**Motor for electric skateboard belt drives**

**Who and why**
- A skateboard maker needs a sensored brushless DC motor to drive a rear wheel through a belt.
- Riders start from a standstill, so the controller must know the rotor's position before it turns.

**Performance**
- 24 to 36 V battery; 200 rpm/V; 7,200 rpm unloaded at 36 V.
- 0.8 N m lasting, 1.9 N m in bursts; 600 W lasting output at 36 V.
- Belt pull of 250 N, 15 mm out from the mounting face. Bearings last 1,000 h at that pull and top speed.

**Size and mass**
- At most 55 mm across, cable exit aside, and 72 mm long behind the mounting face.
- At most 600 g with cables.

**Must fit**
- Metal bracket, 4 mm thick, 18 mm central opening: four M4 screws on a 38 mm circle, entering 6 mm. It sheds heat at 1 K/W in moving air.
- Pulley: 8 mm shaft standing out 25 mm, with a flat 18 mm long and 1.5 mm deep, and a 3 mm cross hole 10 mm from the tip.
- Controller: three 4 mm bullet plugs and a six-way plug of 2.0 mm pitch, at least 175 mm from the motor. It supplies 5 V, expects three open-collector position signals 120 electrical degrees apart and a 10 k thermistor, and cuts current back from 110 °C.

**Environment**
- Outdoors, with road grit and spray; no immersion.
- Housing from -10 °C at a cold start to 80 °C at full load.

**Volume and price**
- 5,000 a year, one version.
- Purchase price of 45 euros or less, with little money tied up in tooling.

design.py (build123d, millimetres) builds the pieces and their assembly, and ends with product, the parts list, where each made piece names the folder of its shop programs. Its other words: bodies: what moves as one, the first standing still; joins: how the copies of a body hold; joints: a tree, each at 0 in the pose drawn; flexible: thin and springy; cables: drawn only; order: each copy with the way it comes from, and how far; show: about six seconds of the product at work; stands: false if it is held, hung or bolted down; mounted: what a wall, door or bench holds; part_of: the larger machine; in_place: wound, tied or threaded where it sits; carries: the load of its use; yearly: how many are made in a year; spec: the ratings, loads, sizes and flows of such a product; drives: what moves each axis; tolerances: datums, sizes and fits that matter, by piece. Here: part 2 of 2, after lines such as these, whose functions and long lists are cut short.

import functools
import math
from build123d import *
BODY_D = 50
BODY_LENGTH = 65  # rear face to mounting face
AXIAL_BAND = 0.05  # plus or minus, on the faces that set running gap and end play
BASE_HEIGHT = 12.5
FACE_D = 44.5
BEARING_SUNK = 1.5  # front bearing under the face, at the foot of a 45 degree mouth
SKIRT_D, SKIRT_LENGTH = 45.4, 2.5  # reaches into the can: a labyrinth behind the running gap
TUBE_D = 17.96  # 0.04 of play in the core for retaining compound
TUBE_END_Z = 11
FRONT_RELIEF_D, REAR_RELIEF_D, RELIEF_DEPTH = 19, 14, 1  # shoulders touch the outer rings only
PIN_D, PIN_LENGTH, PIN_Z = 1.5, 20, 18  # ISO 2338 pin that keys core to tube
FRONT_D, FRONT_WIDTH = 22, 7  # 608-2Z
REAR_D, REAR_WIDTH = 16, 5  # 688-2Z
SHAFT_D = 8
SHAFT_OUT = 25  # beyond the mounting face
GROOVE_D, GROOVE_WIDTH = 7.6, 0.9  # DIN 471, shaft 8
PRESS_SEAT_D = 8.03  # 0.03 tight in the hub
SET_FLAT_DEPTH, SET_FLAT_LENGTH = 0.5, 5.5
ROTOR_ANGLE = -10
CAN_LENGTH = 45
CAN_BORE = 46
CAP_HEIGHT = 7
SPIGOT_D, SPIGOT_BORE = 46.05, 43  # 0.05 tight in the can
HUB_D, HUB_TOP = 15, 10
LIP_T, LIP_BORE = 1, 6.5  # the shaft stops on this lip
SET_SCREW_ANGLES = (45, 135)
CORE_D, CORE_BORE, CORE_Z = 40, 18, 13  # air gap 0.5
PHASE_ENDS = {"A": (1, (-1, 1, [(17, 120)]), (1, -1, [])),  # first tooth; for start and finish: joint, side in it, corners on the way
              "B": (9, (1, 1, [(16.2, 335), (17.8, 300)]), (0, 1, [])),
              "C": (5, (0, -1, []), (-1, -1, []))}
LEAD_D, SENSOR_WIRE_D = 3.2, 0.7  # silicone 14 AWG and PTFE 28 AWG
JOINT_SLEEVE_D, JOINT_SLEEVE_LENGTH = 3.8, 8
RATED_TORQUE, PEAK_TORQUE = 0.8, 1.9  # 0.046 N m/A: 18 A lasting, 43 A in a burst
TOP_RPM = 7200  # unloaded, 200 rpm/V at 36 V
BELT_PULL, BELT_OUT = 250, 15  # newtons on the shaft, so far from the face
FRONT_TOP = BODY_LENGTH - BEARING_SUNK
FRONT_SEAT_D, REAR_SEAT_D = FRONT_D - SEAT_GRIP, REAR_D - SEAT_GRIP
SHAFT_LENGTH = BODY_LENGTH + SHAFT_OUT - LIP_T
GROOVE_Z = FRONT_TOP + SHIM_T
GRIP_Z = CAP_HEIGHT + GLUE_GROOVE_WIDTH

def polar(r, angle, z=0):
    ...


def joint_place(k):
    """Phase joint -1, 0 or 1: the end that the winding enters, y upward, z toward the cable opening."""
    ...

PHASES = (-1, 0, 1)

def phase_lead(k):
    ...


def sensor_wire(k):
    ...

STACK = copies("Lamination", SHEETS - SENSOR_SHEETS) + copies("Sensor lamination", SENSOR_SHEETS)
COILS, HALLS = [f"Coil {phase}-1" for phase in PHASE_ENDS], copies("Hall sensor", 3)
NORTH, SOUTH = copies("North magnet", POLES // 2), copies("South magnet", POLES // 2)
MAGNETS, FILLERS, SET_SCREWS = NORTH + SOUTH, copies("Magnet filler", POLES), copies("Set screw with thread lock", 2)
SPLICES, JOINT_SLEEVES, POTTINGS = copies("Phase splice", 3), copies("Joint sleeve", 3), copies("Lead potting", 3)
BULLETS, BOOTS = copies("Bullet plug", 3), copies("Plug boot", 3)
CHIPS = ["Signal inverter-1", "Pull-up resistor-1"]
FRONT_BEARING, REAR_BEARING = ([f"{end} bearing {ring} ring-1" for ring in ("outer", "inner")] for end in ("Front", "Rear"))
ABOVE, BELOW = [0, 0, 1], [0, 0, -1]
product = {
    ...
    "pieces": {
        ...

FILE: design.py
        "Hall sensor": {"bought": "Hall latch SS41F, TO-92S, 4.5 to 24 V, open collector", "material": "epoxy, tinned copper legs", "finish": "black plastic", "grams": 0.1},
        "Thermistor": {"bought": "NTC thermistor 10 k, B 3435, glass bead 1.8 x 4, insulated legs, 200 C", "material": "glass, tinned copper legs", "finish": "black plastic", "grams": 0.05},
        "Signal inverter": {"bought": "N-channel MOSFET 2N7002, SOT-23", "material": "epoxy, tinned copper legs", "finish": "black plastic", "grams": 0.01},
        "Pull-up resistor": {"bought": "chip resistor 10 k, 0603", "material": "ceramic", "finish": "black plastic", "grams": 0.002},
        "Board bedding": {"bought": "two-part epoxy resin paste, 155 C", "material": "epoxy resin", "finish": "black plastic", "grams": 0.02},
        "Phase splice": {"bought": "solder sleeve, tinned copper tube 3.2 x 0.5, 6 long", "material": "copper", "finish": "tin", "grams": 0.23},
        "Joint sleeve": {"bought": "glass braid sleeving, bore 3.2, wall 0.3, 155 C", "material": "glass fabric", "finish": "white fabric", "grams": 0.04, "flexible": True},
        "Lead potting": {"bought": "two-part epoxy resin paste, 155 C", "material": "epoxy resin", "finish": "black plastic", "grams": 0.04},
        "Exit heat-shrink": {"bought": "adhesive-lined heat-shrink tube 16 / 8, polyolefin, 125 C", "material": "polyolefin", "finish": "black rubber", "grams": 0.5, "flexible": True},
        "End heat-shrink": {"bought": "adhesive-lined heat-shrink tube 16 / 8, polyolefin, 125 C", "material": "polyolefin", "finish": "black rubber", "grams": 0.35, "flexible": True},
        "Braided sleeve": {"bought": "expandable braided sleeving 12, polyester", "material": "polyester fabric", "finish": "black fabric", "grams": 1.5, "flexible": True},
        "Bullet plug": {"bought": "4 mm bullet plug, gold-plated brass, 60 A", "material": "brass", "finish": "gold", "grams": 1.5},
        "Plug boot": {"bought": "heat-shrink tube 6.4 / 3.2, polyolefin, 125 C", "material": "polyolefin", "finish": "black rubber", "grams": 0.1, "flexible": True},
        "Sensor plug": {"bought": "JST PHR-6 plug with crimp contacts, 2.0 mm pitch, 5 V 2 A", "material": "PA66", "finish": "white plastic", "grams": 0.3},
    },
    "bodies": {
        "stator": ["Base-1"],
        "rotor": ["Shaft-1", "Rear cap-1", "Can-1", *SET_SCREWS, *MAGNETS, *FILLERS, "Rear spacer-1", "Front shim-1", "Circlip-1", FRONT_BEARING[1], REAR_BEARING[1]],
    },
    "joins": [
        [FRONT_BEARING[0], "Base-1", "press"], [REAR_BEARING[0], "Base-1", "press"],  # a light press, and retaining compound against the heat
        ["Key pin-1", "Base-1", "glue"],
        *[[a, b, "glue"] for a, b in zip(STACK, STACK[1:])],  # bonding varnish
        *[[sheet, "Base-1", "glue"] for sheet in STACK[:-4]],  # retaining compound, up to the undercut
        *[["Core coat-1", sheet, "glue"] for sheet in (STACK[0], STACK[-1])],  # fused on
        *[[coil, "Core coat-1", "glue"] for coil in COILS],  # impregnating varnish
        *[[coil, SPLICES[PHASES.index(end[0])], "solder"] for coil, (tooth, *ends) in zip(COILS, PHASE_ENDS.values()) for end in ends],
        *[[hall, "Core coat-1", "glue"] for hall in HALLS],
        ["Thermistor-1", "Coil B-1", "glue"],  # with heat-conducting epoxy
        *[[piece, "Sensor board-1", "solder"] for piece in [*HALLS, "Thermistor-1", *CHIPS]],
        *[[piece, "Board bedding-1", "glue"] for piece in ("Base-1", "Sensor board-1")],
        ["Shaft-1", "Rear cap-1", "press"],
        ["Can-1", "Rear cap-1", "press"],  # and bonded in the glue groove
        *[[piece, "Can-1", "glue"] for piece in MAGNETS + FILLERS],
        ["Circlip-1", "Shaft-1", "snap"],
        *[[a, b, "glue"] for a, b in zip(JOINT_SLEEVES, SPLICES)],  # the resin soaks through the glass braid
        *[[piece, potting, "glue"] for tube, potting in zip(JOINT_SLEEVES, POTTINGS) for piece in ("Base-1", tube)],
        *[[a, b, "crimp"] for a, b in zip(BOOTS, BULLETS)],  # shrunk on by heat
        ["Exit heat-shrink-1", "Base-1", "glue"],  # bedded in the opening as a grommet; the leads that it is shrunk on hold it
        *[[tube, "Braided sleeve-1", "glue"] for tube in ("Exit heat-shrink-1", "End heat-shrink-1")],  # by their hot-melt lining
    ],
    "joints": [{"name": "rotor", "type": "hinge", "on": "stator", "moves": "rotor", "at": [0, 0, FRONT_TOP - FRONT_WIDTH / 2], "axis": [0, 0, 1]}],
    "drives": [{"joint": "rotor", "by": [COILS[0], MAGNETS[0]], "rated": RATED_TORQUE, "peak": PEAK_TORQUE, "speed": 6 * TOP_RPM, "brake": False}],
    # Power: 24 to 36 V battery through the host's controller (fuse, switch and stop are there), 43 A peak; three bullet plugs, 14 AWG leads, splices, delta.
    #   Coil A: splice 1, teeth 1, 2, 7, 8, splice 3. Coil B: splice 3, teeth 9, 10, 3, 4, splice 2. Coil C: splice 2, teeth 5, 6, 11, 12, splice 1.
    #   In each, the second and third tooth are wound the other way round. The three splices are the winding's only joints.
    # Sensors: 5 V, 25 mA from the controller through the six-way plug: red 5 V, white thermistor (10 k to ground) to its temperature input,
    #   yellow, green and blue Hall A, B and C to its Hall inputs, black ground.
    #   Hall B drives the gate of the 2N7002, which the resistor holds up at 5 V; the green wire comes from the drain, the source lies on ground.
    "cables": [
        *[{"d": LEAD_D, "finish": f"{colour} rubber", "through": phase_lead(k)} for k, colour in zip(PHASES, ("red", "black", "blue"))],
        *[{"d": SENSOR_WIRE_D, "finish": f"{colour} plastic", "through": sensor_wire(k)} for k, colour in enumerate(("red", "white", "yellow", "green", "blue", "black"))],
    ],
    "order": [
        {"group": "wound core", "steps": [
            {"put": STACK[:1]},
            *[{"put": [sheet], "from": ABOVE, "travel": 5} for sheet in STACK[1:]],
            {"put": ["Core coat-1"], "in_place": "poured"},
            *[{"put": [coil], "in_place": "wound"} for coil in COILS],  # then laced, varnished and baked
            *[{"put": [piece], "from": list(Plane(joint_place(k)).z_dir), "travel": JOINT_SLEEVE_LENGTH}  # the sleeves wait on the leads while the splices are soldered
              for k, *joint in zip(PHASES, SPLICES, JOINT_SLEEVES) for piece in joint],
            *[{"put": [sensor], "from": ABOVE, "travel": 15} for sensor in [*HALLS, "Thermistor-1"]],  # one by one, in plain view
            {"put": ["Sensor board-1"], "from": ABOVE, "travel": 10},
            *[{"put": [chip], "from": ABOVE, "travel": 10} for chip in CHIPS]]},  # listed singly, though the board is bought with both soldered on
        {"group": "rotor", "steps": [
            {"put": ["Rear cap-1"]},
            {"put": ["Shaft-1"], "from": ABOVE, "travel": 20},
            *[{"put": [screw], "from": list(polar(1, a + ROTOR_ANGLE)), "travel": 25} for screw, a in zip(SET_SCREWS, SET_SCREW_ANGLES)],
            {"put": ["Can-1"], "from": ABOVE, "travel": 90},
            {"put": NORTH, "from": ABOVE, "travel": 45},  # into every second notch
            {"put": SOUTH, "from": ABOVE, "travel": 45},
            {"put": FILLERS, "in_place": "poured"},  # the rotor is balanced once they have cured
            {"put": ["Rear spacer-1"], "from": ABOVE, "travel": 85}]},
        {"put": ["Base-1"]},
        {"put": FRONT_BEARING, "from": ABOVE, "travel": 15},
        {"put": REAR_BEARING, "from": BELOW, "travel": 10},
        {"put": ["Key pin-1"], "from": [-1, 0, 0], "travel": 20},
        {"put": ["@wound core"], "from": BELOW, "travel": 45},  # its leads go out through the opening first, and are drawn along
        {"put": [*POTTINGS, "Board bedding-1"], "in_place": "poured"},  # by syringe, between the coil ends and the skirt
        {"put": ["Braided sleeve-1"], "in_place": "threaded"},
        {"put": ["Exit heat-shrink-1"], "in_place": "threaded"},
        {"put": ["End heat-shrink-1"], "in_place": "threaded"},
        {"put": ["@rotor"], "from": BELOW, "travel": 85},
        {"put": ["Front shim-1"], "from": ABOVE, "travel": 30},
        {"put": ["Circlip-1"], "from": ABOVE, "travel": 30},  # spread with pliers
        {"put": BULLETS, "from": [0, -1, 0], "travel": 10},
        {"put": BOOTS, "from": [0, 1, 0], "travel": 10},  # they wait on the leads while the plugs are soldered
        {"put": ["Sensor plug-1"], "from": [0, -1, 0], "travel": 10},
    ],
    "show": [{"move": {"rotor": 180}, "seconds": 1.5}, {"move": {"rotor": 1440}, "seconds": 2.5, "steady": True}, {"move": {"rotor": 0}, "seconds": 2.5}],
    "carries": [{"on": ["Shaft-1"], "newtons": BELT_PULL, "way": [1, 0, 0]}],
    "tolerances": {
        "Base": {"general": "ISO 2768-mK", "datums": [[0, FACE_D / 2 - 6, 0], [0, TUBE_D / 2, PIN_Z - BODY_LENGTH]],
                 "features": [{"at": [0, FRONT_SEAT_D / 2, -BEARING_SUNK - FRONT_WIDTH / 2], "size": "JS7", "position": 0.02, "ra": 0.8},
                              {"at": [0, REAR_SEAT_D / 2, TUBE_END_Z + REAR_WIDTH / 2 - BODY_LENGTH], "size": "JS7", "position": 0.02, "ra": 0.8},
                              {"at": [0, TUBE_D / 2, PIN_Z - BODY_LENGTH], "size": "h7"},
                              {"at": [0, (FRONT_RELIEF_D + FRONT_SEAT_D) / 4, -BEARING_SUNK - FRONT_WIDTH], "place": AXIAL_BAND},
                              {"at": [0, (REAR_RELIEF_D + REAR_SEAT_D) / 4, TUBE_END_Z + REAR_WIDTH - BODY_LENGTH], "place": AXIAL_BAND},
                              {"at": [0, (SKIRT_D + BODY_D) / 4, -BASE_HEIGHT], "place": AXIAL_BAND}]},
        "Shaft": {"general": "ISO 2768-mK", "datums": [[0, 0, 0], [SHAFT_D / 2, 0, SHAFT_LENGTH / 2]],
                  "features": [{"at": [SHAFT_D / 2, 0, SHAFT_LENGTH / 2], "size": "h6", "ra": 0.4}, {"at": [0, -PRESS_SEAT_D / 2, SET_FLAT_LENGTH], "size": "h5", "ra": 0.4},
                               {"at": [(SHAFT_D + GROOVE_D) / 4, 0, GROOVE_Z + GROOVE_WIDTH - LIP_T], "place": AXIAL_BAND}]},
        "Rear cap": {"general": "ISO 2768-mK", "datums": [[0, HUB_D / 2 - 1, HUB_TOP], [0, -SHAFT_D / 2, CAP_HEIGHT]],
                     "features": [{"at": [0, -SHAFT_D / 2, CAP_HEIGHT], "size": "H6", "ra": 0.8}, {"at": [0, -SPIGOT_D / 2, (GRIP_Z + CORE_Z) / 2], "size": "js6", "position": 0.05},
                                  {"at": [0, -(BODY_D + CAN_BORE) / 4, CAP_HEIGHT], "place": AXIAL_BAND}, {"at": [0, -(SHAFT_D + LIP_BORE) / 4, LIP_T], "place": AXIAL_BAND}]},
        "Can": {"general": "ISO 2768-mK", "datums": [[0, (BODY_D + CAN_BORE) / 4, 0], [0, CAN_BORE / 2, CAN_LENGTH / 2]],
                "features": [{"at": [0, CAN_BORE / 2, CAN_LENGTH / 2], "size": "JS6"}, {"at": [0, (BODY_D + CAN_BORE) / 4, CAN_LENGTH], "place": AXIAL_BAND}]},
    },
    "stands": False, "mounted": ["Base-1"], "part_of": "belt drive of an electric skateboard",
    "spec": {
        "grams": 500,
        "volts": 36, "watts": 600, "rpm": TOP_RPM, "use": "vehicle, outdoor", "celsius": [-10, 80],  # lasting output; the housing from a cold start to full load
        "size": [None, None, BODY_LENGTH + SHAFT_OUT],
        "mates": [["Base-1", "PCD 38"], ["Base-1", "M4"]],
        "loads": [{"on": "Shaft-1", "newtons": BELT_PULL, "way": [1, 0, 0], "at": [0, 0, BODY_LENGTH + BELT_OUT]}, {"joint": "rotor", "newton_metres": PEAK_TORQUE}],
    },
}
